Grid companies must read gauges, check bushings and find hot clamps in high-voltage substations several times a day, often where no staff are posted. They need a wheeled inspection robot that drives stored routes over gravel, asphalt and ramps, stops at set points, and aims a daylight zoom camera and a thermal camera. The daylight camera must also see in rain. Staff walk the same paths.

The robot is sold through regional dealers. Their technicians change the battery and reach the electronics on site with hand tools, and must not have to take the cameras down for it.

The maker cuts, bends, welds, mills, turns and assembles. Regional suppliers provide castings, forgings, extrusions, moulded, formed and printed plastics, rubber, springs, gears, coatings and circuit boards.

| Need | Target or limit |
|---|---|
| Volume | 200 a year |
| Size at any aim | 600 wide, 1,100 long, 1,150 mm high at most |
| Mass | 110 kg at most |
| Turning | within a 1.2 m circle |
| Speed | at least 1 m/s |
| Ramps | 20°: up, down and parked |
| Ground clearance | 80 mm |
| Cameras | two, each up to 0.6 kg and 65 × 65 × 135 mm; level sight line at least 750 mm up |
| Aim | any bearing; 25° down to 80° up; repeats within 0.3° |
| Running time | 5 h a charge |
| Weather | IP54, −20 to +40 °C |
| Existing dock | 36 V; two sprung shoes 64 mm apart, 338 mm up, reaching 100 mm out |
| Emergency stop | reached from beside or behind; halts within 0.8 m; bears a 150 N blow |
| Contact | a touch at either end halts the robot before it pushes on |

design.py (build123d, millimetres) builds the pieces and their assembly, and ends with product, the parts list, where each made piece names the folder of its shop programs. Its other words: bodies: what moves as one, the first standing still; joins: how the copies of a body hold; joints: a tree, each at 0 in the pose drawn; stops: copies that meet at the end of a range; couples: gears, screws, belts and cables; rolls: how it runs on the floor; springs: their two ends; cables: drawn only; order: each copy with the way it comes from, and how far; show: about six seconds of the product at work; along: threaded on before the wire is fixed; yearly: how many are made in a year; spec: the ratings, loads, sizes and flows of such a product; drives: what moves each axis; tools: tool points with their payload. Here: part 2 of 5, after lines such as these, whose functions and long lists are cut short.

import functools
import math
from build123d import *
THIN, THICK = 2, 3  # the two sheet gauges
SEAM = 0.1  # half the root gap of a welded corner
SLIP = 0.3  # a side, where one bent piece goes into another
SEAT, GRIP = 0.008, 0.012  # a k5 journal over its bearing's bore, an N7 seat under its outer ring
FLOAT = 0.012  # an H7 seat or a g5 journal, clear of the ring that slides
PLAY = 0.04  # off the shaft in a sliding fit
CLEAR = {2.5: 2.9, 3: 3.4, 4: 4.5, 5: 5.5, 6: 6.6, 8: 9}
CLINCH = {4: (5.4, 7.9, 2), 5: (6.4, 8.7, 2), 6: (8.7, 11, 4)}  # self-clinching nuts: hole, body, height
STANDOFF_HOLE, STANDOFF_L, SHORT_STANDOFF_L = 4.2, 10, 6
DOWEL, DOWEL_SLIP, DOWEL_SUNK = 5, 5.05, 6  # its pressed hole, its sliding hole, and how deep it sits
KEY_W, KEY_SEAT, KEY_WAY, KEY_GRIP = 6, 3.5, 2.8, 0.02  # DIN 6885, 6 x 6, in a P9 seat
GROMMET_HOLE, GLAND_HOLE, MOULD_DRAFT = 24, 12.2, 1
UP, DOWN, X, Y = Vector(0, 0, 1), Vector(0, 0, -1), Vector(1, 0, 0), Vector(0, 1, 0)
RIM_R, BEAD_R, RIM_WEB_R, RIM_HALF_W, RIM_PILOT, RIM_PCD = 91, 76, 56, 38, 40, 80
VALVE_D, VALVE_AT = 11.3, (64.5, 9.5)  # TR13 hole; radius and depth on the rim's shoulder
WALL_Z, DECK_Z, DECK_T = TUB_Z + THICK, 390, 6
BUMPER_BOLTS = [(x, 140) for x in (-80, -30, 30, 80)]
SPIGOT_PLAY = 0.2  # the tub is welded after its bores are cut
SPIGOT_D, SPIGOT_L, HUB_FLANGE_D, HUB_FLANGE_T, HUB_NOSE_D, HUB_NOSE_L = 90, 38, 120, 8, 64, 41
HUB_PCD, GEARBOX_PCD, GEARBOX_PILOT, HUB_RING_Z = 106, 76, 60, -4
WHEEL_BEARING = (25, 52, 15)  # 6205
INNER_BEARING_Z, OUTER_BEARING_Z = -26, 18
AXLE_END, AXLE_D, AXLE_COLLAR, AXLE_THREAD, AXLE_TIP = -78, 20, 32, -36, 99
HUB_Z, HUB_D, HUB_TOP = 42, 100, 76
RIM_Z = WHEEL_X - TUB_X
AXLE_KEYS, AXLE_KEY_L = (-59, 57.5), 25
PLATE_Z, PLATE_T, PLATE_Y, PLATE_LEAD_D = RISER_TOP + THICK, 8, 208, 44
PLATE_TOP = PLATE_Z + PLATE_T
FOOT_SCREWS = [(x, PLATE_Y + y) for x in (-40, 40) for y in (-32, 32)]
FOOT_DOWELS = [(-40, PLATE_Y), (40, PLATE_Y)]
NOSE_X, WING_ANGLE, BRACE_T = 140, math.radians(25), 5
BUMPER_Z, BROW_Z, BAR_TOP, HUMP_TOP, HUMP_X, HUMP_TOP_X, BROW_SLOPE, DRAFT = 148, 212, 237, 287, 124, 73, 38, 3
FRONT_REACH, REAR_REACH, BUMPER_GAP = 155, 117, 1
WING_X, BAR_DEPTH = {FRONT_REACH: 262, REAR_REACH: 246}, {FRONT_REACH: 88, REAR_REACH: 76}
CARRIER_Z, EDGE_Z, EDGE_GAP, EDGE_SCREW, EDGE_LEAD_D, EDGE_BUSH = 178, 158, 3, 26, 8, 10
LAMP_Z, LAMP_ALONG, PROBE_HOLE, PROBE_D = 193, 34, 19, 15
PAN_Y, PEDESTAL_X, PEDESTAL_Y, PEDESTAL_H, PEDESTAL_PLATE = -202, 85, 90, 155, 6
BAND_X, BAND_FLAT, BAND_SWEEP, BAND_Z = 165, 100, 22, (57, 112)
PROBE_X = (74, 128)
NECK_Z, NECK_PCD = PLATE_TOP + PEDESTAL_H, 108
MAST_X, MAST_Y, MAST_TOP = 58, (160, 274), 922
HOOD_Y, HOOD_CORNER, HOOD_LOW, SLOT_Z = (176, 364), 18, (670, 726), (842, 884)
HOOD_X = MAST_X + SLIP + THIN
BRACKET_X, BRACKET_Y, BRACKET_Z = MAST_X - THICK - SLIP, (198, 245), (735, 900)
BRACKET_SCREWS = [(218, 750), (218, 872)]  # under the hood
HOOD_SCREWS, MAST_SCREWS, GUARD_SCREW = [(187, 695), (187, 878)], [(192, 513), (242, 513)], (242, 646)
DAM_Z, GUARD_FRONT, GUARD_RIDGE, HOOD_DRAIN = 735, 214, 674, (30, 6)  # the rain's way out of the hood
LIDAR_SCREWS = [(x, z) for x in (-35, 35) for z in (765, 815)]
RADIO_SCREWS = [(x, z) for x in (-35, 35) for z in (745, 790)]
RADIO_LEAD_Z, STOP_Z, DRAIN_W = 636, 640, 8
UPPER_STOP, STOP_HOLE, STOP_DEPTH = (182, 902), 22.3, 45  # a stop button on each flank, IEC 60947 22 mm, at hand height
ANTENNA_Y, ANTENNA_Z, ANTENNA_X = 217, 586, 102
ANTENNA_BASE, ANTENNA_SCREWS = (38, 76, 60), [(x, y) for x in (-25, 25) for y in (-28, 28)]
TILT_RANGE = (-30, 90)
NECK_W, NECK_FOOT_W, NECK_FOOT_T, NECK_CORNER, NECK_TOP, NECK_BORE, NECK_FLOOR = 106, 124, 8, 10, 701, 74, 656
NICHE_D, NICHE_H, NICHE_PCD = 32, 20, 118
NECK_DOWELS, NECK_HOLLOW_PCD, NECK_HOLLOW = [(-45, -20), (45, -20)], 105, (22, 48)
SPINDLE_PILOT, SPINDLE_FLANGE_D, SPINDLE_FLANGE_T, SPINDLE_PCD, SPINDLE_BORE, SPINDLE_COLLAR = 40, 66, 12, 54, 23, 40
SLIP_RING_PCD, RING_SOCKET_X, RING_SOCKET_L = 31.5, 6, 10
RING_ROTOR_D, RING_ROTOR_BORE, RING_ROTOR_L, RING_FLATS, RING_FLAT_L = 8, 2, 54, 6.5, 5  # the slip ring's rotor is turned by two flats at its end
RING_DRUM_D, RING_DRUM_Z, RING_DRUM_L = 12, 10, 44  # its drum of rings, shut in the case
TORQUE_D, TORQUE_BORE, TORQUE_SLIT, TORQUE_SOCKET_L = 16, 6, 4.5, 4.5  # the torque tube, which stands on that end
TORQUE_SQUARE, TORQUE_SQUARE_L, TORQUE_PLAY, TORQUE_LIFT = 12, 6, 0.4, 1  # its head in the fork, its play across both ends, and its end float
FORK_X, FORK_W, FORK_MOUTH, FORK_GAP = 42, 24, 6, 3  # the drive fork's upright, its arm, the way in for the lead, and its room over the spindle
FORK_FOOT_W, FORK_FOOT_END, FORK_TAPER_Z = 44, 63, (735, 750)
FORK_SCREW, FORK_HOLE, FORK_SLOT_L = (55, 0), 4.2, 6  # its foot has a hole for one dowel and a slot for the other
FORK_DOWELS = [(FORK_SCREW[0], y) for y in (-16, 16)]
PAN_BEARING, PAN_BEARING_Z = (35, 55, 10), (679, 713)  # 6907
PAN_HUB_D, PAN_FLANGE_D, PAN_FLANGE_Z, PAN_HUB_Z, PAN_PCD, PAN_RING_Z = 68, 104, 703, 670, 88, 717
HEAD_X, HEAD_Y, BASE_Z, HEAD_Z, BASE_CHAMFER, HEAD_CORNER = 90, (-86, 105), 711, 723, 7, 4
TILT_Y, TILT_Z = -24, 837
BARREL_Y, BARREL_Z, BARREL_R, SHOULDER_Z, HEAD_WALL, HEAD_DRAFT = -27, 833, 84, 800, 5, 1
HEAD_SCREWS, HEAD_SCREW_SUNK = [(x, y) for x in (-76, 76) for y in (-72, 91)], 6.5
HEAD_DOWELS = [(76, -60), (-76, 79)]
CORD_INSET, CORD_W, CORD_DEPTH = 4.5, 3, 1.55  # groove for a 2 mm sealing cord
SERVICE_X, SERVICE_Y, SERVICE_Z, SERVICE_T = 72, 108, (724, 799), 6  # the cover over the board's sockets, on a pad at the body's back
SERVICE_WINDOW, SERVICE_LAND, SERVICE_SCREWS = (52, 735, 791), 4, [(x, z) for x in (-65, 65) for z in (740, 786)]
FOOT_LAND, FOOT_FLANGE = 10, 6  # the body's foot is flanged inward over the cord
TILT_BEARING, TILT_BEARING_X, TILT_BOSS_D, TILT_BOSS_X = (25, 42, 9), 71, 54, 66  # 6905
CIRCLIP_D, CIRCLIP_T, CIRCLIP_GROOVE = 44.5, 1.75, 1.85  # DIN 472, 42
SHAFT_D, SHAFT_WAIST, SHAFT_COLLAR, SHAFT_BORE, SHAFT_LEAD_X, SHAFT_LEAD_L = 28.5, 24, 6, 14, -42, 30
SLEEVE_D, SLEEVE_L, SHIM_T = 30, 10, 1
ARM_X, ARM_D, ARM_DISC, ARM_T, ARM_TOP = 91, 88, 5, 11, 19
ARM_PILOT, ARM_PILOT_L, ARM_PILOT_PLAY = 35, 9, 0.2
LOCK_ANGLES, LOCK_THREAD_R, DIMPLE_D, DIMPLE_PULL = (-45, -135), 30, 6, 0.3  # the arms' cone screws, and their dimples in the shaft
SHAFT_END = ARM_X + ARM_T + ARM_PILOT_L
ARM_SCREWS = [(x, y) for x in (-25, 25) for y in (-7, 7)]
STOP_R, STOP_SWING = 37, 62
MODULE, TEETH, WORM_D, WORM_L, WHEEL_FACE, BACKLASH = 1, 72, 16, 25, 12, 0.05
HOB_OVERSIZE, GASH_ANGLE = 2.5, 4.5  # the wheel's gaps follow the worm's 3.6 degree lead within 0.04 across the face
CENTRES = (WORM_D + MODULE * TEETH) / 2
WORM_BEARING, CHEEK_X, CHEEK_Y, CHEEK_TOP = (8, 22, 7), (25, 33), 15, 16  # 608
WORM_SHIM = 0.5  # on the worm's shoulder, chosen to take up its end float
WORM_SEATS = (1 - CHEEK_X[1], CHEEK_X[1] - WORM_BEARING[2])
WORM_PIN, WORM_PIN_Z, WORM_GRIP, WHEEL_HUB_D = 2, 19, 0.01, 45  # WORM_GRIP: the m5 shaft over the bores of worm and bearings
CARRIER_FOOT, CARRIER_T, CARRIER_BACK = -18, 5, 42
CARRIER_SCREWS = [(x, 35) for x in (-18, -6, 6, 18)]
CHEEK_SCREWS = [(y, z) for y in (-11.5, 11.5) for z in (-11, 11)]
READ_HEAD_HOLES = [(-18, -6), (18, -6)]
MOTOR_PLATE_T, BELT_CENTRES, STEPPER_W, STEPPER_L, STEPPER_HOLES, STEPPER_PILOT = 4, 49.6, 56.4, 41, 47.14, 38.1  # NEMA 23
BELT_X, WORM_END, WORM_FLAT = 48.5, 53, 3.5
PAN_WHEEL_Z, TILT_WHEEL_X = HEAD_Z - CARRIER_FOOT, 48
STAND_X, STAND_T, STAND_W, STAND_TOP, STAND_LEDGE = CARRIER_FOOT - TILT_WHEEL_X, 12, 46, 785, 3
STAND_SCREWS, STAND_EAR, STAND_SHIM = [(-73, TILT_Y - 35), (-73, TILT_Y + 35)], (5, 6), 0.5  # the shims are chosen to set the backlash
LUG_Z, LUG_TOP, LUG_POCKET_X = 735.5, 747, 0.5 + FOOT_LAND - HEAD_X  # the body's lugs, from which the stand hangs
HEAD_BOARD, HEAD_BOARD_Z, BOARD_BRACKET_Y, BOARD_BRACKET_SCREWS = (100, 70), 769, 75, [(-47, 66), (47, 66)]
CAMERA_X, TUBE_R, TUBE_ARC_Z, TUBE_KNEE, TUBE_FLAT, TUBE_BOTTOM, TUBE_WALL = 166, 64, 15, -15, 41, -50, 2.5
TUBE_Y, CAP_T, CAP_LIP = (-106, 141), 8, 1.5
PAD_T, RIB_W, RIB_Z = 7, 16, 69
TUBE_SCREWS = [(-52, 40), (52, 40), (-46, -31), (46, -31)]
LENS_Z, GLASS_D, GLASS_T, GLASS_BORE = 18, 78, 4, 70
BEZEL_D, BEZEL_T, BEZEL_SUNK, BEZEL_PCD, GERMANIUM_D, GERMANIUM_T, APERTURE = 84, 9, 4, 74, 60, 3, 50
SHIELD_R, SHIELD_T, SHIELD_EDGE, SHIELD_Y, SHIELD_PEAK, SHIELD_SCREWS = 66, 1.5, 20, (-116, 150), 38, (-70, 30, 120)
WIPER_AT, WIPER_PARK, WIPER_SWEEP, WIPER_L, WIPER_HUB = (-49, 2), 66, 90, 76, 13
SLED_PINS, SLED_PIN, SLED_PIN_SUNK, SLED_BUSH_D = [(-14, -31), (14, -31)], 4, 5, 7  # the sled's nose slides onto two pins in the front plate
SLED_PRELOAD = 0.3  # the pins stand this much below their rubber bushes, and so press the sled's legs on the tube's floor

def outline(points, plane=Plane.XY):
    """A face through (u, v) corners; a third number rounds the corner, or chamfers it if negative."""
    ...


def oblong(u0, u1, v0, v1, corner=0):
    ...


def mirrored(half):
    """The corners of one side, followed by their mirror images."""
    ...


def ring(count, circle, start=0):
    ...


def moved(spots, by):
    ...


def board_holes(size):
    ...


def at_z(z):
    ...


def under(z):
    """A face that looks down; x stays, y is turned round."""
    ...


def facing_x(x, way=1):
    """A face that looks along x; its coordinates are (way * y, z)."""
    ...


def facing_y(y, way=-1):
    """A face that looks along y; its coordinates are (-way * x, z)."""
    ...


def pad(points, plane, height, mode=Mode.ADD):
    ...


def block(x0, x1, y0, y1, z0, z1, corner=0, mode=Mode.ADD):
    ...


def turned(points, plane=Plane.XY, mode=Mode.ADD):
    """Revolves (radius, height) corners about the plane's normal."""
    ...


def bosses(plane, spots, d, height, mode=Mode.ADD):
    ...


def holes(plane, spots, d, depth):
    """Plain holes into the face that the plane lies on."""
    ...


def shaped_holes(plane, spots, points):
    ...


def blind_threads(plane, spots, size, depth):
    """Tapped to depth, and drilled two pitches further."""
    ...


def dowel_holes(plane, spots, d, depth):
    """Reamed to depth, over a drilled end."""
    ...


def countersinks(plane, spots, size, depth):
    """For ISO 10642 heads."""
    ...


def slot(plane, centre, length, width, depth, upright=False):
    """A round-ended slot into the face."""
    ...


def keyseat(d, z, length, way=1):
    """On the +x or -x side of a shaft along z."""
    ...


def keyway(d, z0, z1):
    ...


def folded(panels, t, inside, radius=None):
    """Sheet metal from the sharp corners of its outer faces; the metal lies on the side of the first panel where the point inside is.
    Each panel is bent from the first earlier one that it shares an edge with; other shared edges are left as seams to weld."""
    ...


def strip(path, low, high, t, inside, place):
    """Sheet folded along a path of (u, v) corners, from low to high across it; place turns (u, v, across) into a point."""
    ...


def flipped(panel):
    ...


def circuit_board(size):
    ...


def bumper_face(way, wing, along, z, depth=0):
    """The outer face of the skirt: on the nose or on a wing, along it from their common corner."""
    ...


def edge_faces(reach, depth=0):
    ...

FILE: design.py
def bumper_carrier(reach):
    def lip(way, wing, start, end):
        top, foot = (bumper_face(way, wing, 0, z, THICK) for z in (CARRIER_Z, BUMPER_Z))
        return [tuple(face.origin + face.x_dir * way * along) for face, along in ((top, start), (top, end), (foot, end), (foot, start))]

    with BuildPart() as carrier:
        nose, wing = lip(1, False, 8 - 2 * NOSE_X, -8), lip(1, True, 8, 108)
        (_, y, z), (tip_x, tip_y, _) = nose[0], wing[1]
        corner_x = tip_x - (tip_y - y) / math.tan(WING_ANGLE)
        depth = BAR_DEPTH[reach] - 8
        plan = mirrored([(corner_x, y), (tip_x, tip_y), (tip_x - 10, depth), (HUMP_X - 12, depth), (HUMP_X - 24, reach)])
        back = [(x, reach, v) for x, v in mirrored([(HUMP_X - 26, z), (HUMP_X - 26, WALL_Z + 2)])]  # its heel bears next to the floor
        folded([[(u, v, z) for u, v in plan], nose, wing, flipped(wing), back], BRACE_T, (0, 50, 0), 1.5 * BRACE_T)
        holes(facing_y(reach - BRACE_T), BUMPER_BOLTS, CLEAR[6], BRACE_T)
        block(-60, 60, 28, 62, z - BRACE_T, z, 12, Mode.SUBTRACT)  # for the cables, where the carrier is widest
        for face in edge_faces(reach, THICK):
            holes(face, [(-EDGE_SCREW, 0), (EDGE_SCREW, 0)], 4, BRACE_T)
            holes(face, [(0, 0)], EDGE_LEAD_D, BRACE_T)
    return carrier.part


def make_front_carrier():
    return bumper_carrier(FRONT_REACH)


def make_rear_carrier():
    return bumper_carrier(REAR_REACH)


# ---------------------------------------------------------------- hub units and wheels: z outward along the axle

def make_hub_housing():
    seat, width = WHEEL_BEARING[1] + FLOAT, WHEEL_BEARING[2]
    spigot, groove = (SPIGOT_D - SPIGOT_PLAY) / 2, SPIGOT_D / 2 - 1.6
    with BuildPart() as housing:
        turned([(GEARBOX_PILOT / 2, -SPIGOT_L, -0.5), (spigot, -SPIGOT_L, -1),
                (spigot, HUB_RING_Z - 1.4), (groove, HUB_RING_Z - 1.4), (groove, HUB_RING_Z + 1.4), (spigot, HUB_RING_Z + 1.4),
                (spigot, 0), (HUB_FLANGE_D / 2, 0, -0.5), (HUB_FLANGE_D / 2, HUB_FLANGE_T, -0.5), (HUB_NOSE_D / 2, HUB_FLANGE_T),
                (HUB_NOSE_D / 2, HUB_NOSE_L, -1), (seat / 2, HUB_NOSE_L, -0.5), (seat / 2, OUTER_BEARING_Z), (seat / 2 - 3, OUTER_BEARING_Z),
                (seat / 2 - 3, INNER_BEARING_Z + width), (seat / 2, INNER_BEARING_Z + width), (seat / 2, INNER_BEARING_Z, -0.5), (GEARBOX_PILOT / 2, INNER_BEARING_Z)])
        holes(at_z(HUB_FLANGE_T), ring(6, HUB_PCD), CLEAR[6], HUB_FLANGE_T)
        holes(at_z(HUB_FLANGE_T), ring(4, GEARBOX_PCD, 45), CLEAR[6], HUB_FLANGE_T + SPIGOT_L)
    return housing.part


def make_axle():
    bore, _, width = WHEEL_BEARING
    end, journal, collar_z = (AXLE_D - PLAY / 2) / 2, (bore + SEAT) / 2, OUTER_BEARING_Z + width
    with BuildPart() as axle:
        turned([(0, AXLE_END), (end, AXLE_END, -1), (end, AXLE_THREAD), (bore / 2, AXLE_THREAD, -1), (bore / 2, INNER_BEARING_Z + 2),
                (journal, INNER_BEARING_Z + 2), (journal, collar_z), (AXLE_COLLAR / 2, collar_z, -0.5), (AXLE_COLLAR / 2, HUB_Z, -0.5),
                (end, HUB_Z), (end, HUB_TOP - 3, -0.5), (6, HUB_TOP - 3), (6, AXLE_TIP, -1), (0, AXLE_TIP)])
        for z in AXLE_KEYS:
            keyseat(AXLE_D, z, AXLE_KEY_L)
    return axle.part


def sleeve(bore, outside, length):
    with BuildPart() as tube:
        turned(oblong(bore / 2, outside / 2, 0, length, -0.3))
    return tube.part


def make_bearing_spacer():
    return sleeve(WHEEL_BEARING[0] + 0.2, AXLE_COLLAR, OUTER_BEARING_Z - INNER_BEARING_Z - WHEEL_BEARING[2])


def make_wheel_hub():
    face, pilot = RIM_Z - THICK, RIM_PILOT / 2 - 0.15
    with BuildPart() as hub:
        turned([(AXLE_D / 2, HUB_Z, -0.5), (HUB_D / 2, HUB_Z, -0.5), (HUB_D / 2, face, -0.5), (pilot, face), (pilot, HUB_TOP, -2), (AXLE_D / 2, HUB_TOP, -0.5)])
        keyway(AXLE_D, HUB_Z, HUB_TOP)
        holes(at_z(face), ring(4, RIM_PCD, 45), 8, face - HUB_Z)
    return hub.part


def rim_line(depth):
    """The dish of a rim half as (radius, height, fillet), at a depth under its visible face."""
    sharp = [Vector(RIM_PILOT / 2, THICK), Vector(RIM_WEB_R, THICK), Vector(BEAD_R - THICK, 16), Vector(BEAD_R - THICK, 31), Vector(RIM_R - 1, RIM_HALF_W + 1)]
    normals = [Vector((b - a).Y, -(b - a).X).normalized() for a, b in zip(sharp, sharp[1:])]
    shifts = [normals[0], *((m + n) / (1 + m.dot(n)) for m, n in zip(normals, normals[1:])), normals[-1]]
    radii = [0, 6 + depth, 6 + depth, 9 - depth, 0]
    return [((p + s * depth).X, (p + s * depth).Y, r) for p, s, r in zip(sharp, shifts, radii)]


def valve_plane():
    return Plane((0, *VALVE_AT), (1, 0, 0), (0, THICK - 16, BEAD_R - THICK - RIM_WEB_R))


def rim_dish():
    turned(rim_line(0) + rim_line(THICK)[::-1])
    holes(at_z(THICK), ring(4, RIM_PCD, 45), CLEAR[8], THICK)


def make_inner_rim_half():
    with BuildPart() as rim:
        rim_dish()
    return rim.part


def make_rim_half():
    """The outer one, with the valve's hole."""
    with BuildPart() as rim:
        rim_dish()
        holes(valve_plane().offset(1), [(0, 0)], VALVE_D, THICK + 2)
    return rim.part


# ---------------------------------------------------------------- pedestal: origin on the pan axis, on the top plate

def band_face(way, x):
    """The front of the sensor band, at a distance from the middle."""
    z = sum(BAND_Z) / 2
    if x < BAND_FLAT:
        return Plane((way * x, -PEDESTAL_Y, z), (1, 0, 0), (0, -1, 0))
    run = BAND_X - BAND_FLAT
    return Plane((way * x, (x - BAND_FLAT) * BAND_SWEEP / run - PEDESTAL_Y, z), (run, way * BAND_SWEEP, 0), (way * BAND_SWEEP, -run, 0))


def pedestal_cross(arm):
    low, high = BAND_Z
    return mirrored([(PEDESTAL_X, 0), (PEDESTAL_X, low), (arm, low), (arm, high), (PEDESTAL_X, high), (PEDESTAL_X, PEDESTAL_H)])


def make_pedestal_front():
    low, high = BAND_Z
    with BuildPart() as front:
        path = [(BAND_FLAT, -PEDESTAL_Y), (BAND_X, BAND_SWEEP - PEDESTAL_Y), (BAND_X, PEDESTAL_Y)]
        band = [[(*a, low), (*b, low), (*b, high), (*a, high)] for a, b in zip(path, path[1:])]
        folded([[(x, -PEDESTAL_Y, z) for x, z in pedestal_cross(BAND_FLAT)], *band, *map(flipped, band)], THIN, (0, 0, 0))
        for way in (-1, 1):
            for x in PROBE_X:
                holes(band_face(way, x), [(0, 0)], PROBE_HOLE, THIN)
    return front.part


def make_pedestal_back():
    with BuildPart() as back:
        pad(pedestal_cross(BAND_X - THIN - SEAM), facing_y(PEDESTAL_Y), THIN)
    return back.part


def make_pedestal_side():
    y, face = PEDESTAL_Y - THIN, facing_x(-THIN / 2)
    with BuildPart() as side:
        pad(oblong(-y, y, 0, PEDESTAL_H), face, THIN)
        pad(oblong(8 - y, 0, BAND_Z[0] + 8, BAND_Z[1] - 8, 8), face, THIN, Mode.SUBTRACT)  # opens into the wing
    return side.part


def make_pedestal_wing():
    """Closes the sensor band above or below."""
    x, y = BAND_X - THIN - SEAM, PEDESTAL_Y - THIN - SEAM
    with BuildPart() as wing:
        pad([(PEDESTAL_X, y), (PEDESTAL_X, -y), (BAND_FLAT - 0.4, -y, THIN), (x, BAND_SWEEP - 0.55 - y, THIN), (x, y)], at_z(-THIN / 2), THIN)
    return wing.part


def pedestal_plate():
    x, y = PEDESTAL_X - THIN - SEAM, PEDESTAL_Y - THIN - SEAM
    block(-x, x, -y, y, 0, PEDESTAL_PLATE)
    holes(at_z(PEDESTAL_PLATE), [(0, 0)], 56, PEDESTAL_PLATE)
    return at_z(PEDESTAL_PLATE), [(x, -y - PAN_Y) for x, y in FOOT_SCREWS]


def make_pedestal_foot():
    with BuildPart() as foot:
        top, spots = pedestal_plate()
        holes(top, spots, CLEAR[6], PEDESTAL_PLATE)
        holes(top, [(x, -y - PAN_Y) for x, y in FOOT_DOWELS], DOWEL_SLIP, PEDESTAL_PLATE)
    return foot.part


def make_pedestal_top():
    with BuildPart() as plate:
        top, spots = pedestal_plate()
        holes(top, spots, 13, PEDESTAL_PLATE)  # for the driver, under the neck
        holes(top, ring(4, NECK_PCD), 6, PEDESTAL_PLATE)
        holes(top, NECK_DOWELS, DOWEL, PEDESTAL_PLATE)
    return plate.part


# ---------------------------------------------------------------- mast

def make_mast_column():
    front, back = MAST_Y
    with BuildPart() as column:
        strip(mirrored([(MAST_X, back), (MAST_X, front)]), PLATE_TOP, MAST_TOP, THICK, (0, back, 0), lambda x, y, z: (x, y, z))
        holes(facing_y(front), RADIO_SCREWS, CLEAR[4], THICK)
        holes(facing_y(front), [(0, RADIO_LEAD_Z)], GROMMET_HOLE, THICK)
        side = facing_x(MAST_X)
        holes(side, [*MAST_SCREWS, GUARD_SCREW], CLEAR[4], 2 * MAST_X)
        holes(side, moved(ANTENNA_SCREWS, (ANTENNA_Y, ANTENNA_Z)) + HOOD_SCREWS, CLINCH[4][0], 2 * MAST_X)
        holes(side, [(ANTENNA_Y, ANTENNA_Z)], GROMMET_HOLE, 2 * MAST_X)
        holes(side, [UPPER_STOP], STOP_HOLE, 2 * MAST_X)
        for way in (-1, 1):
            countersinks(facing_x(way * MAST_X, way), [(way * y, z) for y, z in BRACKET_SCREWS], 4, THICK)
    return column.part


def hood_low(y):
    return HOOD_LOW[0] + (y - HOOD_Y[0]) * (HOOD_LOW[1] - HOOD_LOW[0]) / (HOOD_Y[1] - HOOD_Y[0])


def make_mast_back():
    """Closes the column, and rises over the hood's floor as a dam."""
    x, back = MAST_X - THICK - SEAM, MAST_Y[1]
    with BuildPart() as plate:
        pad(oblong(-x, x, PLATE_TOP, DAM_Z), facing_y(back), THICK)
        holes(facing_y(back, 1), [(0, STOP_Z)], STOP_HOLE, THICK)  # stop button, IEC 60947 22 mm
        block(-DRAIN_W / 2, DRAIN_W / 2, back - THICK, back, PLATE_TOP, PLATE_TOP + DRAIN_W, mode=Mode.SUBTRACT)  # lets out spray and condensate
    return plate.part


def hood_floor_plane():
    return Plane((0, MAST_Y[1], hood_low(MAST_Y[1])), (1, 0, 0), (0, HOOD_LOW[0] - HOOD_LOW[1], HOOD_Y[1] - HOOD_Y[0]))


def make_hood_floor():
    """The rain from the lidar's slot leaves by its two notches, outside the column and either side of the stop button."""
    floor, (drain_x, drain) = hood_floor_plane(), HOOD_DRAIN
    x, tip, corner = HOOD_X - THIN - SEAM, HOOD_Y[1] - MAST_Y[1] - THIN - SEAM, HOOD_CORNER - 1
    run = 1 / floor.y_dir.Y
    with BuildPart() as plate:
        pad(mirrored([(drain_x, 1), (drain_x, 1 + drain, 2), (x, 1 + drain), (x, (tip - corner) * run, THICK), (x - corner, tip * run, THICK)]), floor, THIN)
    return plate.part


def make_switch_guard():  # a gabled roof over the back of the stop switch
    z = GUARD_SCREW[1]
    with BuildPart() as guard:
        strip([(BRACKET_X, z - 10), (BRACKET_X, z + 16), (0, GUARD_RIDGE), (-BRACKET_X, z + 16), (-BRACKET_X, z - 10)], GUARD_FRONT, MAST_Y[1] - THICK - SEAM, THIN, (0, 0, z), lambda u, v, y: (u, y, v))
        holes(facing_x(BRACKET_X), [GUARD_SCREW], CLINCH[4][0], 2 * BRACKET_X)
    return guard.part


def make_mast_foot():
    """A channel on two dowels; the column goes down over it."""
    front, back, top = MAST_Y[0] + 2 * THICK + SLIP, MAST_Y[1] - THICK - SLIP, at_z(PLATE_TOP + THICK)
    with BuildPart() as foot:
        strip(mirrored([(BRACKET_X, MAST_SCREWS[0][1] + 10), (BRACKET_X, PLATE_TOP)]), front, back, THICK, (0, 0, MAST_TOP), lambda x, z, y: (x, y, z))
        holes(facing_x(BRACKET_X), MAST_SCREWS, CLINCH[4][0], 2 * BRACKET_X)
        holes(top, FOOT_SCREWS, CLEAR[6], THICK)
        holes(top, FOOT_DOWELS, DOWEL_SLIP, THICK)
        holes(top, [(0, PLATE_Y)], 56, THICK)
        block(-DRAIN_W / 2, DRAIN_W / 2, PLATE_Y, back, PLATE_TOP, PLATE_TOP + THICK, mode=Mode.SUBTRACT)
    return foot.part

def hood_plan(front):
    return mirrored([(HOOD_X, front), (HOOD_X, HOOD_Y[1] - HOOD_CORNER), (HOOD_X - HOOD_CORNER, HOOD_Y[1])])


def make_mast_brow():
    """Over the lidar's slot. Its legs end behind the stop buttons."""
    with BuildPart() as brow:
        strip(hood_plan(UPPER_STOP[0] + 17), SLOT_Z[1], MAST_TOP, THIN, (0, 300, 0), lambda x, y, z: (x, y, z))
    return brow.part


def make_mast_hood():
    path, top = hood_plan(HOOD_Y[0]), SLOT_Z[1]
    with BuildPart() as hood:
        folded([[(*a, hood_low(a[1])), (*b, hood_low(b[1])), (*b, top), (*a, top)] for a, b in zip(path, path[1:])], THIN, (0, 300, 0))
        block(-100, 100, MAST_Y[1], 400, *SLOT_Z, mode=Mode.SUBTRACT)
        holes(facing_x(HOOD_X), HOOD_SCREWS, CLEAR[4], 2 * HOOD_X)
    return hood.part


def make_mast_lid():
    with BuildPart() as lid:
        pad([(*p, 4) for p in hood_plan(MAST_Y[0] - 1)], at_z(MAST_TOP), THIN)
    return lid.part


def make_lidar_bracket():
    x, (front, back) = BRACKET_X, BRACKET_Y
    with BuildPart() as bracket:
        strip(mirrored([(x, front), (x, back)]), *BRACKET_Z, THICK, (0, front, 0), lambda x, y, z: (x, y, z))
        holes(facing_x(x), BRACKET_SCREWS, CLINCH[4][0], 2 * x)
        holes(facing_y(back - THICK), LIDAR_SCREWS, CLEAR[5], THICK)
        pad(oblong(-22, 22, BRACKET_Z[0] + 14, BRACKET_Z[1] - 20, 10), facing_y(back), THICK, Mode.SUBTRACT)
    return bracket.part


def antenna_seat():
    """On the base's upper wall, which has the mould's draft."""
    out, lean = ANTENNA_X - MAST_X, math.tan(math.radians(MOULD_DRAFT))
    return Plane((0, ANTENNA_BASE[1] / 2 - out * lean, out), (-1, 0, 0), (0, 1, lean))


def antenna_cup(inset):
    x, y = (size / 2 - inset for size in ANTENNA_BASE[:2])
    cup = Solid.extrude_taper(outline(oblong(-x, x, -y, y, 6.5 - inset)), (0, 0, ANTENNA_BASE[2] - inset), MOULD_DRAFT)
    return cup.fillet(4.5 - inset, cup.faces().sort_by(Axis.Z)[-1].edges())


def make_antenna_base():
    """Its flange at z = 0 on the column's side, y up."""
    width, height, _ = ANTENNA_BASE
    with BuildPart() as base:
        block(-width / 2 - 12, width / 2 + 12, -height / 2 - 1.5, height / 2 + 1.5, 0, THICK, 4)
        add(antenna_cup(0))
        add(antenna_cup(THICK), mode=Mode.SUBTRACT)
        holes(at_z(THICK), ANTENNA_SCREWS, CLEAR[4], THICK)
        holes(antenna_seat(), [(0, 0)], 8.5, THICK + 1)
    return base.part


# ---------------------------------------------------------------- pan axis

def make_neck():
    with BuildPart() as neck:
        half, foot = NECK_W / 2, NECK_FOOT_W / 2
        pad(oblong(-foot, foot, -foot, foot, -NECK_CORNER - 5), at_z(NECK_Z), NECK_FOOT_T)
        pad(oblong(-half, half, -half, half, -NECK_CORNER), at_z(NECK_Z), NECK_TOP - NECK_Z)
        bosses(at_z(NECK_Z + NECK_FOOT_T), ring(4, NICHE_PCD), NICHE_D, NICHE_H, Mode.SUBTRACT)
        holes(at_z(NECK_Z + NECK_FOOT_T), ring(4, NECK_PCD), CLEAR[6], NECK_FOOT_T)
        holes(at_z(NECK_TOP), [(0, 0)], NECK_BORE, NECK_TOP - NECK_FLOOR)
        holes(at_z(NECK_FLOOR), [(0, 0)], SPINDLE_PILOT, NECK_FLOOR - NECK_Z)
        holes(at_z(NECK_FLOOR), ring(4, SPINDLE_PCD, 45), CLEAR[5], NECK_FLOOR - NECK_Z)
        holes(under(NECK_Z), ring(4, SPINDLE_PCD, 45), 10, 6)
        holes(under(NECK_Z), ring(4, NECK_HOLLOW_PCD, 45), *NECK_HOLLOW)
        dowel_holes(under(NECK_Z), [(x, -y) for x, y in NECK_DOWELS], DOWEL_SLIP, DOWEL_SUNK)
        holes(facing_y(half, 1), [(0, NECK_FLOOR + 2)], 3, half - NECK_BORE / 2 + 1)  # drains the bore into the rear niche
    return neck.part


SPINDLE_FOOT, SPINDLE_NUT_Z = NECK_Z + 6, PAN_WHEEL_Z + WHEEL_FACE / 2
SPINDLE_TOP, SPINDLE_KEY_Z, SPINDLE_KEY_L, SPINDLE_THREAD_Z = SPINDLE_NUT_Z + 11, PAN_WHEEL_Z - 6, 18, SPINDLE_NUT_Z - 3
TAB_T, TAB_W, TAB_DEPTH = 1.25, 6, 2.5  # DIN 5406, MB7
PAN_SPACER = (PAN_BEARING[0] + 0.1, SPINDLE_COLLAR, PAN_BEARING_Z[1] - PAN_BEARING_Z[0] - PAN_BEARING[2])
RING_ROTOR_Z, FORK_Z = SPINDLE_FOOT + RING_DRUM_Z, SPINDLE_TOP + FORK_GAP
RING_ROTOR_TOP = RING_ROTOR_Z + RING_ROTOR_L


def make_pan_spindle():
    pilot, journal, flange_top = (SPINDLE_PILOT - PLAY) / 2, (PAN_BEARING[0] - FLOAT) / 2, NECK_FLOOR + SPINDLE_FLANGE_T
    with BuildPart() as spindle:
        turned([(SPINDLE_BORE / 2, SPINDLE_FOOT, -0.5), (pilot, SPINDLE_FOOT, -0.5), (pilot, NECK_FLOOR), (SPINDLE_FLANGE_D / 2, NECK_FLOOR, -0.5),
                (SPINDLE_FLANGE_D / 2, flange_top, -0.5), (SPINDLE_COLLAR / 2, flange_top), (SPINDLE_COLLAR / 2, PAN_BEARING_Z[0], -0.8),
                (journal, PAN_BEARING_Z[0]), (journal, SPINDLE_THREAD_Z), (PAN_BEARING[0] / 2, SPINDLE_THREAD_Z),
                (PAN_BEARING[0] / 2, SPINDLE_TOP, -1), (SPINDLE_BORE / 2, SPINDLE_TOP, -1)])
        holes(at_z(flange_top), ring(4, SPINDLE_PCD, 45), 5, SPINDLE_FLANGE_T)
        blind_threads(under(SPINDLE_FOOT), ring(3, SLIP_RING_PCD), 3, 8)
        keyseat(PAN_BEARING[0], SPINDLE_KEY_Z, SPINDLE_KEY_L)
        slot(facing_x(-PAN_BEARING[0] / 2, -1), (0, SPINDLE_TOP), 2 * (SPINDLE_TOP - SPINDLE_THREAD_Z + 1), TAB_W, TAB_DEPTH, upright=True)  # for the tab washer
    return spindle.part


def make_pan_spacer():
    """Carries the lock nut's force past the balls. It is faced to suit its two bearings, so that they are just free of play."""
    return sleeve(*PAN_SPACER)


def make_pan_hub():
    seat, width = PAN_BEARING[1] - GRIP, PAN_BEARING[2]
    (low, high), pilot, groove = PAN_BEARING_Z, (PAN_HUB_D - PLAY) / 2, PAN_HUB_D / 2 - 1.6
    with BuildPart() as hub:
        turned([(seat / 2, PAN_HUB_Z, -0.5), (PAN_HUB_D / 2, PAN_HUB_Z, -0.5), (PAN_HUB_D / 2, PAN_FLANGE_Z), (PAN_FLANGE_D / 2, PAN_FLANGE_Z, -0.5),
                (PAN_FLANGE_D / 2, BASE_Z, -0.5), (pilot, BASE_Z),
                (pilot, PAN_RING_Z - 1.4), (groove, PAN_RING_Z - 1.4), (groove, PAN_RING_Z + 1.4), (pilot, PAN_RING_Z + 1.4), (pilot, HEAD_Z - 0.5, -0.5),
                (seat / 2, HEAD_Z - 0.5, -0.5), (seat / 2, high), (seat / 2 - 2, high), (seat / 2 - 2, low + width), (seat / 2, low + width)])
        countersinks(under(PAN_FLANGE_Z), ring(4, PAN_PCD, 22.5), 5, BASE_Z - PAN_FLANGE_Z)
    return hub.part


def make_torque_tube():
    """Turns the slip ring's rotor with the head. It floats at both ends, so the ring's bearings are not strained. The rotor's lead is pressed in through the slit, and lies loose in the bore."""
    foot, shoulder = RING_ROTOR_TOP - TORQUE_SOCKET_L, FORK_Z - TORQUE_LIFT
    half, top = TORQUE_SQUARE / 2, shoulder + TORQUE_SQUARE_L
    with BuildPart() as tube:
        turned([(0, foot), (TORQUE_D / 2, foot, -1), (TORQUE_D / 2, shoulder), (0, shoulder)])
        block(-half, half, -half, half, shoulder, top, 2)
        holes(at_z(top), [(0, 0)], TORQUE_BORE, top - foot)
        chamfer(tube.faces().sort_by(Axis.Z)[-1].edges(), 0.8)
        with BuildSketch(at_z(foot)):
            Circle((RING_ROTOR_D + TORQUE_PLAY) / 2)
            Rectangle(RING_FLATS + TORQUE_PLAY, TORQUE_D, mode=Mode.INTERSECT)
        extrude(amount=TORQUE_SOCKET_L, mode=Mode.SUBTRACT)
        chamfer(tube.faces().sort_by(Axis.Z)[0].inner_wires()[0].edges(), 0.5)
        block(-TORQUE_SLIT / 2, TORQUE_SLIT / 2, -TORQUE_D, 0, foot, top, mode=Mode.SUBTRACT)
    return tube.part


def make_drive_fork():
    """Reaches from the head's base over the pan wheel. Its jaws close loosely round the torque tube's square, and keep the tube from lifting off."""
    arm, foot, jaw = FORK_W / 2, FORK_FOOT_W / 2, (TORQUE_SQUARE + TORQUE_PLAY) / 2
    seat = at_z(HEAD_Z + THIN)
    with BuildPart() as fork:
        upright = [(FORK_X, y, z) for y, z in mirrored([(foot, HEAD_Z), (foot, FORK_TAPER_Z[0]), (arm, FORK_TAPER_Z[1]), (arm, FORK_Z)])]
        sole = [(x, y, HEAD_Z) for x, y, _ in oblong(FORK_X, FORK_FOOT_END, -foot, foot)]
        reach = [(x, y, FORK_Z) for x, y, _ in oblong(-arm, FORK_X, -arm, arm)]
        folded([upright, sole, reach], THIN, (FORK_FOOT_END, 0, FORK_Z))
        block(-jaw, jaw, -jaw, jaw, FORK_Z, FORK_Z + THIN, 1, Mode.SUBTRACT)
        block(-arm, 0, -FORK_MOUTH / 2, FORK_MOUTH / 2, FORK_Z, FORK_Z + THIN, mode=Mode.SUBTRACT)
        holes(seat, [FORK_SCREW], CLEAR[4], THIN)
        holes(seat, FORK_DOWELS[:1], FORK_HOLE, THIN)
        slot(seat, FORK_DOWELS[1], FORK_SLOT_L, FORK_HOLE, THIN, upright=True)
    return fork.part


def head_plan(inset=0):
    return oblong(inset - HEAD_X, HEAD_X - inset, HEAD_Y[0] + inset, HEAD_Y[1] - inset, HEAD_CORNER + 2 * bool(inset))


def window_plan(grown=0):
    """The service window at the body's back, across and up."""
    x, low, high = SERVICE_WINDOW
    return oblong(-x - grown, x + grown, low - grown, high + grown, 6 + grown)


def cord_band(plan, z, width, height, mode):
    """Along a sealing cord's groove in a face at z, from its floor."""
    middle = outline(plan, at_z(z - CORD_DEPTH)).outer_wire()
    extrude(Face(middle.offset_2d(width / 2), [middle.offset_2d(-width / 2)]), height, dir=UP, mode=mode)


def make_head_base():
    thickness, top, bottom = HEAD_Z - BASE_Z, at_z(HEAD_Z), under(BASE_Z)
    from_below = lambda spots: [(x, -y) for x, y in spots]
    with BuildPart() as base:
        pad([(x, y, BASE_CHAMFER + 1) for x, y, _ in head_plan()], at_z(BASE_Z), thickness)
        chamfer(base.faces().sort_by(Axis.Z)[0].edges(), BASE_CHAMFER)
        shaped_holes(bottom, [(0, 0)], [(0, 0), (PAN_HUB_D / 2 + 1, 0), (PAN_HUB_D / 2, -1), (PAN_HUB_D / 2, -thickness), (0, -thickness)])
        holes(bottom, ring(4, PAN_PCD, 22.5), 5, thickness)
        holes(top, HEAD_SCREWS, CLEAR[5], thickness)
        holes(bottom, from_below(HEAD_SCREWS), 10, HEAD_SCREW_SUNK)
        blind_threads(top, moved(CARRIER_SCREWS, (0, CENTRES)), 5, 8.5)
        blind_threads(top, [*BOARD_BRACKET_SCREWS, FORK_SCREW], 4, 8)
        dowel_holes(top, HEAD_DOWELS + FORK_DOWELS, 4, 7)
        cord_band(head_plan(CORD_INSET), HEAD_Z, CORD_W, CORD_DEPTH, Mode.SUBTRACT)
    return base.part


def head_profile(x, inset, low):
    """The body's outline across x: the box, the barrel, and the back that slopes down from it."""
    front, back, radius = HEAD_Y[0] + inset, HEAD_Y[1] - inset, BARREL_R - inset
    axis, reach = Vector(BARREL_Y, BARREL_Z), Vector(HEAD_Y[1] - BARREL_Y, SHOULDER_Z - BARREL_Z)
    turn = math.atan2(reach.Y, reach.X) + math.acos(BARREL_R / reach.length)
    tangent = axis + Vector(math.cos(turn), math.sin(turn)) * radius
    shoulder = (back, tangent.Y - (back - tangent.X) / math.tan(turn))
    crease = (front, BARREL_Z - math.sqrt(radius ** 2 - (front - BARREL_Y) ** 2))
    corners = [crease, (front, low), (back, low), shoulder, tangent]
    edges = [Edge.make_line(a, b) for a, b in zip(corners, corners[1:])] + [Edge.make_three_point_arc(tangent, (BARREL_Y - radius, BARREL_Z), crease)]
    return facing_x(x) * Face(Wire(edges))


def head_form(inset, low):
    """Drafted both ways from the parting in the middle."""
    x, draft = HEAD_X - inset, math.tan(math.radians(HEAD_DRAFT))
    return Solid.make_loft([head_profile(u, inset - (HEAD_X - abs(u)) * draft, low).outer_wire() for u in (-x, 0, x)], ruled=True)


def head_skin(low, inset=0):
    form = head_form(inset, low)
    return form.fillet(HEAD_CORNER, [e for e in form.edges() if abs(e.center().X) > HEAD_X - inset - 0.01 and e.center().Z > low + 1])


def service_pad(low, stock=0):
    """Its top edge is drafted from the parting, and so is the stock on its face."""
    rise = SERVICE_X * math.tan(math.radians(HEAD_DRAFT))
    sections = [oblong(HEAD_Y[1] - 2, SERVICE_Y + stock + more * bool(stock), low, SERVICE_Z[1] + more) for more in (0, rise, 0)]
    return Solid.make_loft([outline(corners, facing_x(x)).outer_wire() for corners, x in zip(sections, (-SERVICE_X, 0, SERVICE_X))], ruled=True)


def head_room(low):
    """What the core leaves hollow, less the foot's flange, the lugs, and the bosses of bearings, pins and screws."""
    lumps = [Solid.make_cylinder(TILT_BOSS_D / 2, 30, Plane((way * TILT_BOSS_X, TILT_Y, TILT_Z), z_dir=(way, 0, 0))) for way in (-1, 1)]
    lumps += [Solid.make_cylinder(12, 30, Plane((way * (HEAD_X - 11), *stop_pin_at()), z_dir=(way, 0, 0))) for way in (-1, 1)]
    lumps.append(Solid.extrude(outline(head_plan(-10), at_z(HEAD_Z - 3)), (0, 0, FOOT_FLANGE + 3)).cut(head_form(FOOT_LAND, HEAD_Z - 10)))
    for x, y in HEAD_SCREWS:
        inward, sideways = -math.copysign(1, y), math.copysign(1, x)
        corners = [(x - 6 * sideways, y - 30 * inward), (x - 6 * sideways, y + 18 * inward, 6), (x + 30 * sideways, y + 18 * inward), (x + 30 * sideways, y - 30 * inward)]
        lumps.append(Solid.extrude(outline(corners, at_z(HEAD_Z - 3)), (0, 0, 23)))
    for x, y in STAND_SCREWS:
        lumps.append(Solid.extrude(outline(oblong(x - 30, x + 5, y - 6.5, y + 6.5, 4), at_z(HEAD_Z - 3)), (0, 0, LUG_TOP - HEAD_Z + 3)))
    return head_skin(low, HEAD_WALL).cut(*lumps)


def lug_pockets():
    """Milled up from the foot, to the lugs' seats."""
    return [oblong(LUG_POCKET_X, x + 14, y - (7.5 if y < TILT_Y else 14), y + 14, 4) for x, y in STAND_SCREWS]


def stop_pin_at():
    """On the body's side, where the middle of an arm's slot lies at half the tilt range."""
    middle = math.radians(sum(TILT_RANGE) / 2)
    return TILT_Y + STOP_R * math.sin(middle), TILT_Z + STOP_R * math.cos(middle)


CIRCLIP_X = (TILT_BEARING_X - CIRCLIP_GROOVE, TILT_BEARING_X + TILT_BEARING[2])  # the grooves either side of the bearing next to the wheel; the other one floats


def make_head_body():
    seat = (TILT_BEARING[1] + FLOAT) / 2
    y, z = stop_pin_at()
    with BuildPart() as body:
        add([head_skin(HEAD_Z), service_pad(HEAD_Z)])
        add(head_room(HEAD_Z - 1), mode=Mode.SUBTRACT)
        turned([(0, -HEAD_X), (seat + 0.5, -HEAD_X), (seat, 0.5 - HEAD_X), (seat, HEAD_X - 0.5), (seat + 0.5, HEAD_X), (0, HEAD_X)], Plane((0, TILT_Y, TILT_Z), Y, X), Mode.SUBTRACT)
        for x in CIRCLIP_X:
            bosses(facing_x(-x, -1), [(-TILT_Y, TILT_Z)], CIRCLIP_D, CIRCLIP_GROOVE, Mode.SUBTRACT)
        for way in (-1, 1):
            dowel_holes(facing_x(way * HEAD_X, way), [(way * y, z)], DOWEL, DOWEL_SUNK)
        for pocket in lug_pockets():
            pad(pocket, at_z(HEAD_Z), LUG_Z - HEAD_Z, Mode.SUBTRACT)
        holes(at_z(LUG_TOP), STAND_SCREWS, 5, LUG_TOP - LUG_Z)
        blind_threads(under(HEAD_Z), [(x, -y) for x, y in HEAD_SCREWS], 5, 12)
        dowel_holes(under(HEAD_Z), [(x, -y) for x, y in HEAD_DOWELS], 4.05, 10)
        back, wall = facing_y(SERVICE_Y, 1), SERVICE_Y - HEAD_Y[1] + HEAD_WALL
        pad(window_plan(), back.offset(-wall), wall, Mode.SUBTRACT)
        holes(back, SERVICE_SCREWS, 4, wall)
    return body.part


def make_service_cover():
    """Lies flat, y up, with its grooved inner face at z = 0."""
    with BuildPart() as plate:
        block(-SERVICE_X, SERVICE_X, *SERVICE_Z, -SERVICE_T, 0, 4)
        cord_band(window_plan(SERVICE_LAND), 0, CORD_W, CORD_DEPTH, Mode.SUBTRACT)
        holes(Plane.XY, SERVICE_SCREWS, CLEAR[4], SERVICE_T)
    return plate.part


# ---------------------------------------------------------------- worm units

def make_worm_carrier():
    inner, outer = CHEEK_X
    floor, seat = CARRIER_FOOT + CARRIER_T, (WORM_BEARING[1] + FLOAT) / 2
    with BuildPart() as carrier:
        pad([(-outer, -CHEEK_Y), (outer, -CHEEK_Y), (outer, CARRIER_BACK, 5), (-outer, CARRIER_BACK, 5)], at_z(CARRIER_FOOT), CARRIER_T)
        cheeks = [(outer, 22), (outer, -CHEEK_Y), (inner, -CHEEK_Y), (inner, CHEEK_Y - 1, 7)]
        pad(mirrored(cheeks), at_z(floor), CHEEK_TOP - floor)
        shaped_holes(facing_x(outer), [(0, 0)], [(0, 0), (seat + 0.5, 0), (seat, -0.5), (seat, WORM_SEATS[0] - outer), (0, WORM_SEATS[0] - outer)])
        holes(facing_x(outer), [(0, 0)], WORM_BEARING[1] - 3, 2 * outer)
        holes(facing_x(outer), CHEEK_SCREWS, 3, 13)
        holes(at_z(floor), CARRIER_SCREWS, 6, CARRIER_T)  # wide, to set the pan's backlash; on the tilt stand a ledge locates the carrier
        holes(at_z(floor), READ_HEAD_HOLES, 3, CARRIER_T)
    return carrier.part


STEPPER_SCREWS = [(u * STEPPER_HOLES / 2, BELT_CENTRES + v * STEPPER_HOLES / 2) for u in (-1, 1) for v in (-1, 1)]


def make_motor_plate():
    """Lies flat, its origin on the worm's axis."""
    half, top = STEPPER_W / 2 + 1, at_z(MOTOR_PLATE_T)
    with BuildPart() as plate:
        low = BELT_CENTRES - half - 2
        pad(mirrored([(CHEEK_Y + 1, CARRIER_FOOT + 0.5, 1), (CHEEK_Y + 1, low, 3), (half, low, 3), (half, BELT_CENTRES + half + 2, 3)]), Plane.XY, MOTOR_PLATE_T)
        holes(top, [(0, 0)], WORM_BEARING[1] - 3, MOTOR_PLATE_T)
        countersinks(top, CHEEK_SCREWS, 3, MOTOR_PLATE_T)
        slot(top, (0, BELT_CENTRES), STEPPER_PILOT + 3.4, STEPPER_PILOT + 0.4, MOTOR_PLATE_T, upright=True)
        for spot in STEPPER_SCREWS:  # the belt's tension is set in these slots
            slot(top, spot, CLEAR[4] + 3, CLEAR[4], MOTOR_PLATE_T, upright=True)
    return plate.part


WORM_LEAD, WORM_NECK, PRESSURE = math.pi * MODULE, 12, math.radians(20)
WORM_HUB_END = WORM_SEATS[1] - WORM_SHIM


def make_worm_shaft():
    """Along z. The worm is pushed up to its collar and pinned; the worm's hub is the near bearing's shoulder."""
    bore, _, width = WORM_BEARING
    journal, end, (far, near) = (bore + WORM_GRIP) / 2, (bore - PLAY / 2) / 2, WORM_SEATS
    with BuildPart() as shaft:
        turned([(0, far), (journal, far, -0.5), (journal, far + width), (WORM_NECK / 2, far + width, -0.3), (WORM_NECK / 2, -WORM_L / 2, -0.3),
                (journal, -WORM_L / 2), (journal, near + width), (end, near + width), (end, WORM_END, -0.5), (0, WORM_END)])
        block(WORM_FLAT, bore, -bore, bore, BELT_X - 10, WORM_END, mode=Mode.SUBTRACT)
        holes(facing_x(bore), [(0, WORM_PIN_Z)], WORM_PIN, 2 * bore)
    return shaft.part


def make_worm():
    """Of a catalogue worm set. Along z: a single right-hand start, whose groove crosses +x at z = 0."""
    bore, tip, root = WORM_BEARING[0] / 2, WORM_D / 2 + MODULE, WORM_D / 2 - 1.25 * MODULE
    half = lambda r: WORM_LEAD / 4 + (r - WORM_D / 2) * math.tan(PRESSURE)
    with BuildPart() as worm:
        turned([(bore, -WORM_L / 2, -0.3), (tip, -WORM_L / 2, -1.5), (tip, WORM_L / 2, -1.5), (WORM_NECK / 2, WORM_L / 2), (WORM_NECK / 2, WORM_HUB_END, -0.3), (bore, WORM_HUB_END, -0.3)])
        gap = outline([(r, way * half(r)) for r, way in ((root, -1), (tip + 0.2, -1), (tip + 0.2, 1), (root, 1))], Plane.XZ)
        turn = Solid.sweep(gap, Wire([Edge.make_helix(WORM_LEAD, WORM_LEAD, WORM_D / 2)]), is_frenet=True)
        for k in range(-5, 5):
            add(Pos(0, 0, k * WORM_LEAD) * turn, mode=Mode.SUBTRACT)
        holes(facing_x(WORM_NECK / 2), [(0, WORM_PIN_Z)], WORM_PIN, WORM_NECK)
    return worm.part


@functools.cache
def wheel_rim():
    """Throated, so that each flank wraps the worm and touches it along a line; a tooth lies on +x."""
    pitch, half = MODULE * TEETH / 2, WHEEL_FACE / 2
    involute = lambda a: math.tan(a) - a
    spread = lambda r: math.pi / 2 / TEETH + BACKLASH / 2 / pitch - involute(PRESSURE) + involute(math.acos(pitch * math.cos(PRESSURE) / r))
    flanks = [[Vector(r, 0).rotate(Axis.Z, way * math.degrees(spread(r))) for r in (pitch - 1.25 * MODULE, pitch, pitch + 2 * MODULE)] for way in (-1, 1)]
    section = Face(Wire([*(Edge.make_three_point_arc(*flank) for flank in flanks), *(Edge.make_line(flanks[0][k], flanks[1][k]) for k in (0, 2))]))
    hob = Axis((CENTRES + HOB_OVERSIZE, 0, 0), Y)
    gap = Solid.revolve(section.rotate(hob, -60), 120, hob).rotate(Axis.X, -GASH_ANGLE)  # the hob's track, as an arc
    blank = Solid.make_cylinder(pitch + 1.5 * MODULE, WHEEL_FACE, at_z(-half)).cut(Solid.make_torus(CENTRES, WORM_D / 2 - MODULE))
    return blank.cut(*(gap.rotate(Axis.Z, (k + 0.5) * 360 / TEETH) for k in range(TEETH)))


def worm_wheel(bore, hub_end):
    """Of a catalogue worm set, with a finished bore. The teeth lie about z = 0, the hub toward -z; it centres the encoder's ring. It runs in worm-gear grease."""
    with BuildPart() as wheel:
        add(wheel_rim())
        turned([(0, hub_end), (WHEEL_HUB_D / 2, hub_end, -0.5), (WHEEL_HUB_D / 2, 0), (0, 0)])
        turned([(0, hub_end), (bore / 2 + 0.5, hub_end), (bore / 2, hub_end + 0.5), (bore / 2, WHEEL_FACE / 2), (0, WHEEL_FACE / 2)], mode=Mode.SUBTRACT)
        keyway(bore, hub_end, WHEEL_FACE / 2)
    return wheel.part


def make_pan_wheel():
    return worm_wheel(PAN_BEARING[0] + PLAY / 2, CARRIER_FOOT)


def make_tilt_wheel():
    return worm_wheel(TILT_BEARING[0] + PLAY / 2, TILT_WHEEL_X + SLEEVE_L - TILT_BEARING_X)


def make_tilt_stand():
    """Hangs by its ears in the body, where the wheel is; so the mesh is set with the body open, upside down."""
    (beyond, ear_t), back, ear_top = STAND_EAR, STAND_X - STAND_T, LUG_Z - STAND_SHIM
    ear, ledge = STAND_SCREWS[1][1] - TILT_Y + beyond, TILT_Z - CENTRES - CARRIER_BACK
    tee = mirrored([(ear, ear_top - ear_t), (ear, ear_top), (STAND_W / 2, ear_top, 4), (STAND_W / 2, STAND_TOP, 3)])
    with BuildPart() as stand:
        pad([(TILT_Y + u, *rest) for u, *rest in tee], facing_x(back), STAND_T + STAND_LEDGE)
        block(STAND_X, STAND_X + STAND_LEDGE, TILT_Y - ear, TILT_Y + ear, ledge, STAND_TOP, mode=Mode.SUBTRACT)
        holes(facing_x(STAND_X), [(TILT_Y + u, TILT_Z - CENTRES - v) for u, v in CARRIER_SCREWS], 5, STAND_T)
        holes(at_z(ear_top), STAND_SCREWS, CLEAR[5], ear_t)
    return stand.part


def make_board_bracket():
    """Stands astride the pan's worm carrier, and turns the board's sockets to the service window."""
    (x, y), top = BOARD_BRACKET_SCREWS[1], HEAD_BOARD_Z + HEAD_BOARD[1] / 2 + 1
    back, inner, outer, arch = BOARD_BRACKET_Y + THIN, x - 8, x + 8, HEAD_Z + 12
    with BuildPart() as bracket:
        upright = [(u, back, v) for u, v in mirrored([(inner, arch), (inner, HEAD_Z), (outer, HEAD_Z), (outer, top)])]
        foot = [(u, v, HEAD_Z) for u, v, _ in oblong(inner, outer, y - 6, back)]
        folded([upright, foot, flipped(foot)], THIN, (0, 0, top))
        holes(facing_y(BOARD_BRACKET_Y), moved(board_holes(HEAD_BOARD), (0, HEAD_BOARD_Z)), STANDOFF_HOLE, THIN)
        holes(at_z(HEAD_Z + THIN), BOARD_BRACKET_SCREWS, CLEAR[4], THIN)
    return bracket.part


def make_head_board():
    return circuit_board(HEAD_BOARD)


# ---------------------------------------------------------------- tilt axis: z along the shaft

WHEEL_KEY_X, WHEEL_KEY_L, ARM_KEY_X, ARM_KEY_L = 51.5, 18, ARM_X + ARM_T / 2, 10
DIMPLE_X = ARM_KEY_X - DIMPLE_PULL  # inboard of the cone screws, which so draw the arms, bearings and wheel against the collars


def radial_face(r, angle, z):
    """Looks outward from the z axis."""
    return Plane(Vector(r, 0, z).rotate(Axis.Z, angle), UP, X.rotate(Axis.Z, angle))


def make_tilt_shaft():
    bore, _, width = TILT_BEARING
    journal, end, collar, waist = (bore + SEAT) / 2, (bore - PLAY / 2) / 2, SHAFT_D / 2, SHAFT_WAIST / 2
    seat_end, wheel_side = TILT_BEARING_X + width, TILT_WHEEL_X - WHEEL_FACE / 2
    with BuildPart() as shaft:
        turned([(SHAFT_BORE / 2, -SHAFT_END, -1), (end, -SHAFT_END, -1), (end, -seat_end - 1), (journal, -seat_end), (journal, -TILT_BEARING_X), (collar, -TILT_BEARING_X, -0.3),
                (collar, SHAFT_COLLAR - TILT_BEARING_X), (waist, SHAFT_COLLAR - TILT_BEARING_X), (waist, wheel_side - SHAFT_COLLAR), (collar, wheel_side - SHAFT_COLLAR),
                (collar, wheel_side, -0.3), (journal, wheel_side), (journal, seat_end), (end, seat_end + 1), (end, SHAFT_END, -1), (SHAFT_BORE / 2, SHAFT_END, -1)])
        keyseat(bore, WHEEL_KEY_X, WHEEL_KEY_L)
        for way in (-1, 1):
            keyseat(bore, way * ARM_KEY_X, ARM_KEY_L, -1)
            for angle in LOCK_ANGLES:
                shaped_holes(radial_face(bore / 2, angle + 90, way * DIMPLE_X), [(0, 0)], [(0, 0), (DIMPLE_D / 2, 0), (0, -DIMPLE_D / 2)])
        slot(facing_x(waist), (0, SHAFT_LEAD_X), SHAFT_LEAD_L, 10, waist, upright=True)  # the cameras' cables go in here
    return shaft.part


def make_sleeve():
    return sleeve(TILT_BEARING[0] + PLAY, SLEEVE_D, SLEEVE_L)

def make_tilt_arm():
    """The disc faces the body at z = 0; x runs along the housing, y up. Its two cone screws are reached from below, between body and housing."""
    bore, pilot, top = TILT_BEARING[0] / 2, (ARM_PILOT - ARM_PILOT_PLAY) / 2, ARM_T + ARM_PILOT_L
    with BuildPart() as arm:
        turned([(bore, 0, -0.5), (ARM_D / 2, 0), (ARM_D / 2, ARM_T), (pilot, ARM_T), (pilot, top, -0.5), (bore, top)])
        block(-ARM_D, ARM_D, ARM_TOP, ARM_D, ARM_DISC, ARM_T, mode=Mode.SUBTRACT)  # clears the sun shield
        block(-KEY_W / 2, KEY_W / 2, 0, bore + KEY_WAY, 0, top, mode=Mode.SUBTRACT)  # the shim closes its end
        countersinks(under(0), ARM_SCREWS, 4, ARM_T)
        for angle in LOCK_ANGLES:
            rim = radial_face(ARM_D / 2, angle, ARM_T / 2)
            holes(rim, [(0, 0)], 6, ARM_D / 2)
            holes(rim, [(0, 0)], CLEAR[6], ARM_D / 2 - LOCK_THREAD_R)
        with BuildSketch(mode=Mode.PRIVATE) as stop:
            SlotArc(Edge.make_circle(STOP_R, start_angle=90 - STOP_SWING, end_angle=90 + STOP_SWING), DOWEL + 1)
        extrude(stop.sketch, 3.5, dir=(0, 0, 1), mode=Mode.SUBTRACT)
    return arm.part


# ---------------------------------------------------------------- camera housings

def tube_profile(inset, plane):
    """A round roof over upright flanks and a flat, chamfered belly."""
    x, low = TUBE_R - inset, TUBE_BOTTOM + inset
    lean = math.atan2(TUBE_R - TUBE_FLAT, TUBE_KNEE - TUBE_BOTTOM)
    side = [(x, TUBE_ARC_Z), (x, TUBE_KNEE + inset * math.tan(lean / 2)), (TUBE_FLAT - inset * math.tan(math.pi / 4 - lean / 2), low)]
    corners = mirrored(side)
    edges = [Edge.make_line(a, b) for a, b in zip(corners, corners[1:])] + [Edge.make_three_point_arc(corners[-1], (0, TUBE_ARC_Z + x), corners[0])]
    face = Face(Wire(edges))
    return plane * face.fillet_2d(max(5 - inset, 1.5), [v for v in face.vertices() if v.Y < 0])


def tube_section(way):
    """The extrusion, with the thick flank for the arm toward way * x."""
    with BuildSketch(mode=Mode.PRIVATE) as section:
        add(tube_profile(0, Plane.XY))
        add(tube_profile(TUBE_WALL, Plane.XY), mode=Mode.SUBTRACT)
        with Locations(*TUBE_SCREWS):
            Circle(5)
        fillet([v for v in section.vertices(Select.LAST) if v.Y > 0 and abs(math.hypot(v.X, v.Y - TUBE_ARC_Z) - TUBE_R + TUBE_WALL) < 1e-4], 1.5)
        add(outline([(way * u, v) for u, v in [(TUBE_R - PAD_T, -22), (TUBE_R - 5, -22), (TUBE_R - 1, TUBE_KNEE + 2), (TUBE_R - 2, 27), (TUBE_R - PAD_T, 27)][::way]]))
        add(outline(oblong(-RIB_W / 2, RIB_W / 2, RIB_Z, TUBE_ARC_Z + TUBE_R - 1)))
        add(Pos(0, TUBE_ARC_Z) * Face(Wire.make_circle(SHIELD_R)) & outline(oblong(-RIB_W / 2, RIB_W / 2, RIB_Z, 100)))
    return section.sketch


def housing_tube(way):
    front, back = TUBE_Y
    section = tube_section(way)
    with BuildPart() as tube:
        extrude(facing_y(back) * section, back - front, dir=(0, -1, 0))
        blind_threads(facing_y(front), TUBE_SCREWS, 4, 13)
        blind_threads(facing_y(back, 1), TUBE_SCREWS, 4, 13)
        flank = facing_x(way * TUBE_R, way)
        holes(flank, [(0, 0)], ARM_PILOT, PAD_T)
        holes(flank, ARM_SCREWS, 4, PAD_T)
        blind_threads(at_z(TUBE_ARC_Z + SHIELD_R), [(0, y) for y in SHIELD_SCREWS], 4, 8.5)
    return tube.part


def make_camera_tube():
    return housing_tube(1)


def make_imager_tube():
    return housing_tube(-1)


def end_plate(grown):
    """Lies flat with its outer face up, at z = CAP_T."""
    extrude(tube_profile(-grown, Plane.XY), CAP_T, dir=(0, 0, 1))
    countersinks(at_z(CAP_T), TUBE_SCREWS, 4, CAP_T)
    return at_z(CAP_T)


def front_plate():
    face = end_plate(0)
    dowel_holes(under(0), [(x, SLED_PRELOAD - z) for x, z in SLED_PINS], SLED_PIN, SLED_PIN_SUNK)
    return face


def make_camera_front():
    with BuildPart() as plate:
        face = front_plate()
        holes(face, [(0, LENS_Z)], GLASS_D + 0.4, GLASS_T)  # the glass is bonded in flush, for the wiper
        holes(face, [(0, LENS_Z)], GLASS_BORE, CAP_T)
        holes(face, [WIPER_AT], 10, CAP_T)
    return plate.part


def make_imager_front():
    with BuildPart() as plate:
        face = front_plate()
        holes(face, [(0, LENS_Z)], BEZEL_D + 0.2, BEZEL_SUNK)
        holes(face, [(0, LENS_Z)], APERTURE + 2, CAP_T)
        holes(face, moved(ring(3, BEZEL_PCD, 90), (0, LENS_Z)), CLEAR[3], CAP_T)
    return plate.part


WINDOW_RING_T = 1.2  # O-ring 57 x 1.5, squeezed


def make_bezel():
    recess = GERMANIUM_T + WINDOW_RING_T
    with BuildPart() as bezel:
        turned([(GERMANIUM_D / 2 + 0.1, 0), (BEZEL_D / 2, 0, -0.5), (BEZEL_D / 2, BEZEL_T, -1.5), (APERTURE / 2, BEZEL_T, -2), (APERTURE / 2, recess), (GERMANIUM_D / 2 + 0.1, recess)])
        blind_threads(under(0), ring(3, BEZEL_PCD, -90), 3, 6)
    return bezel.part
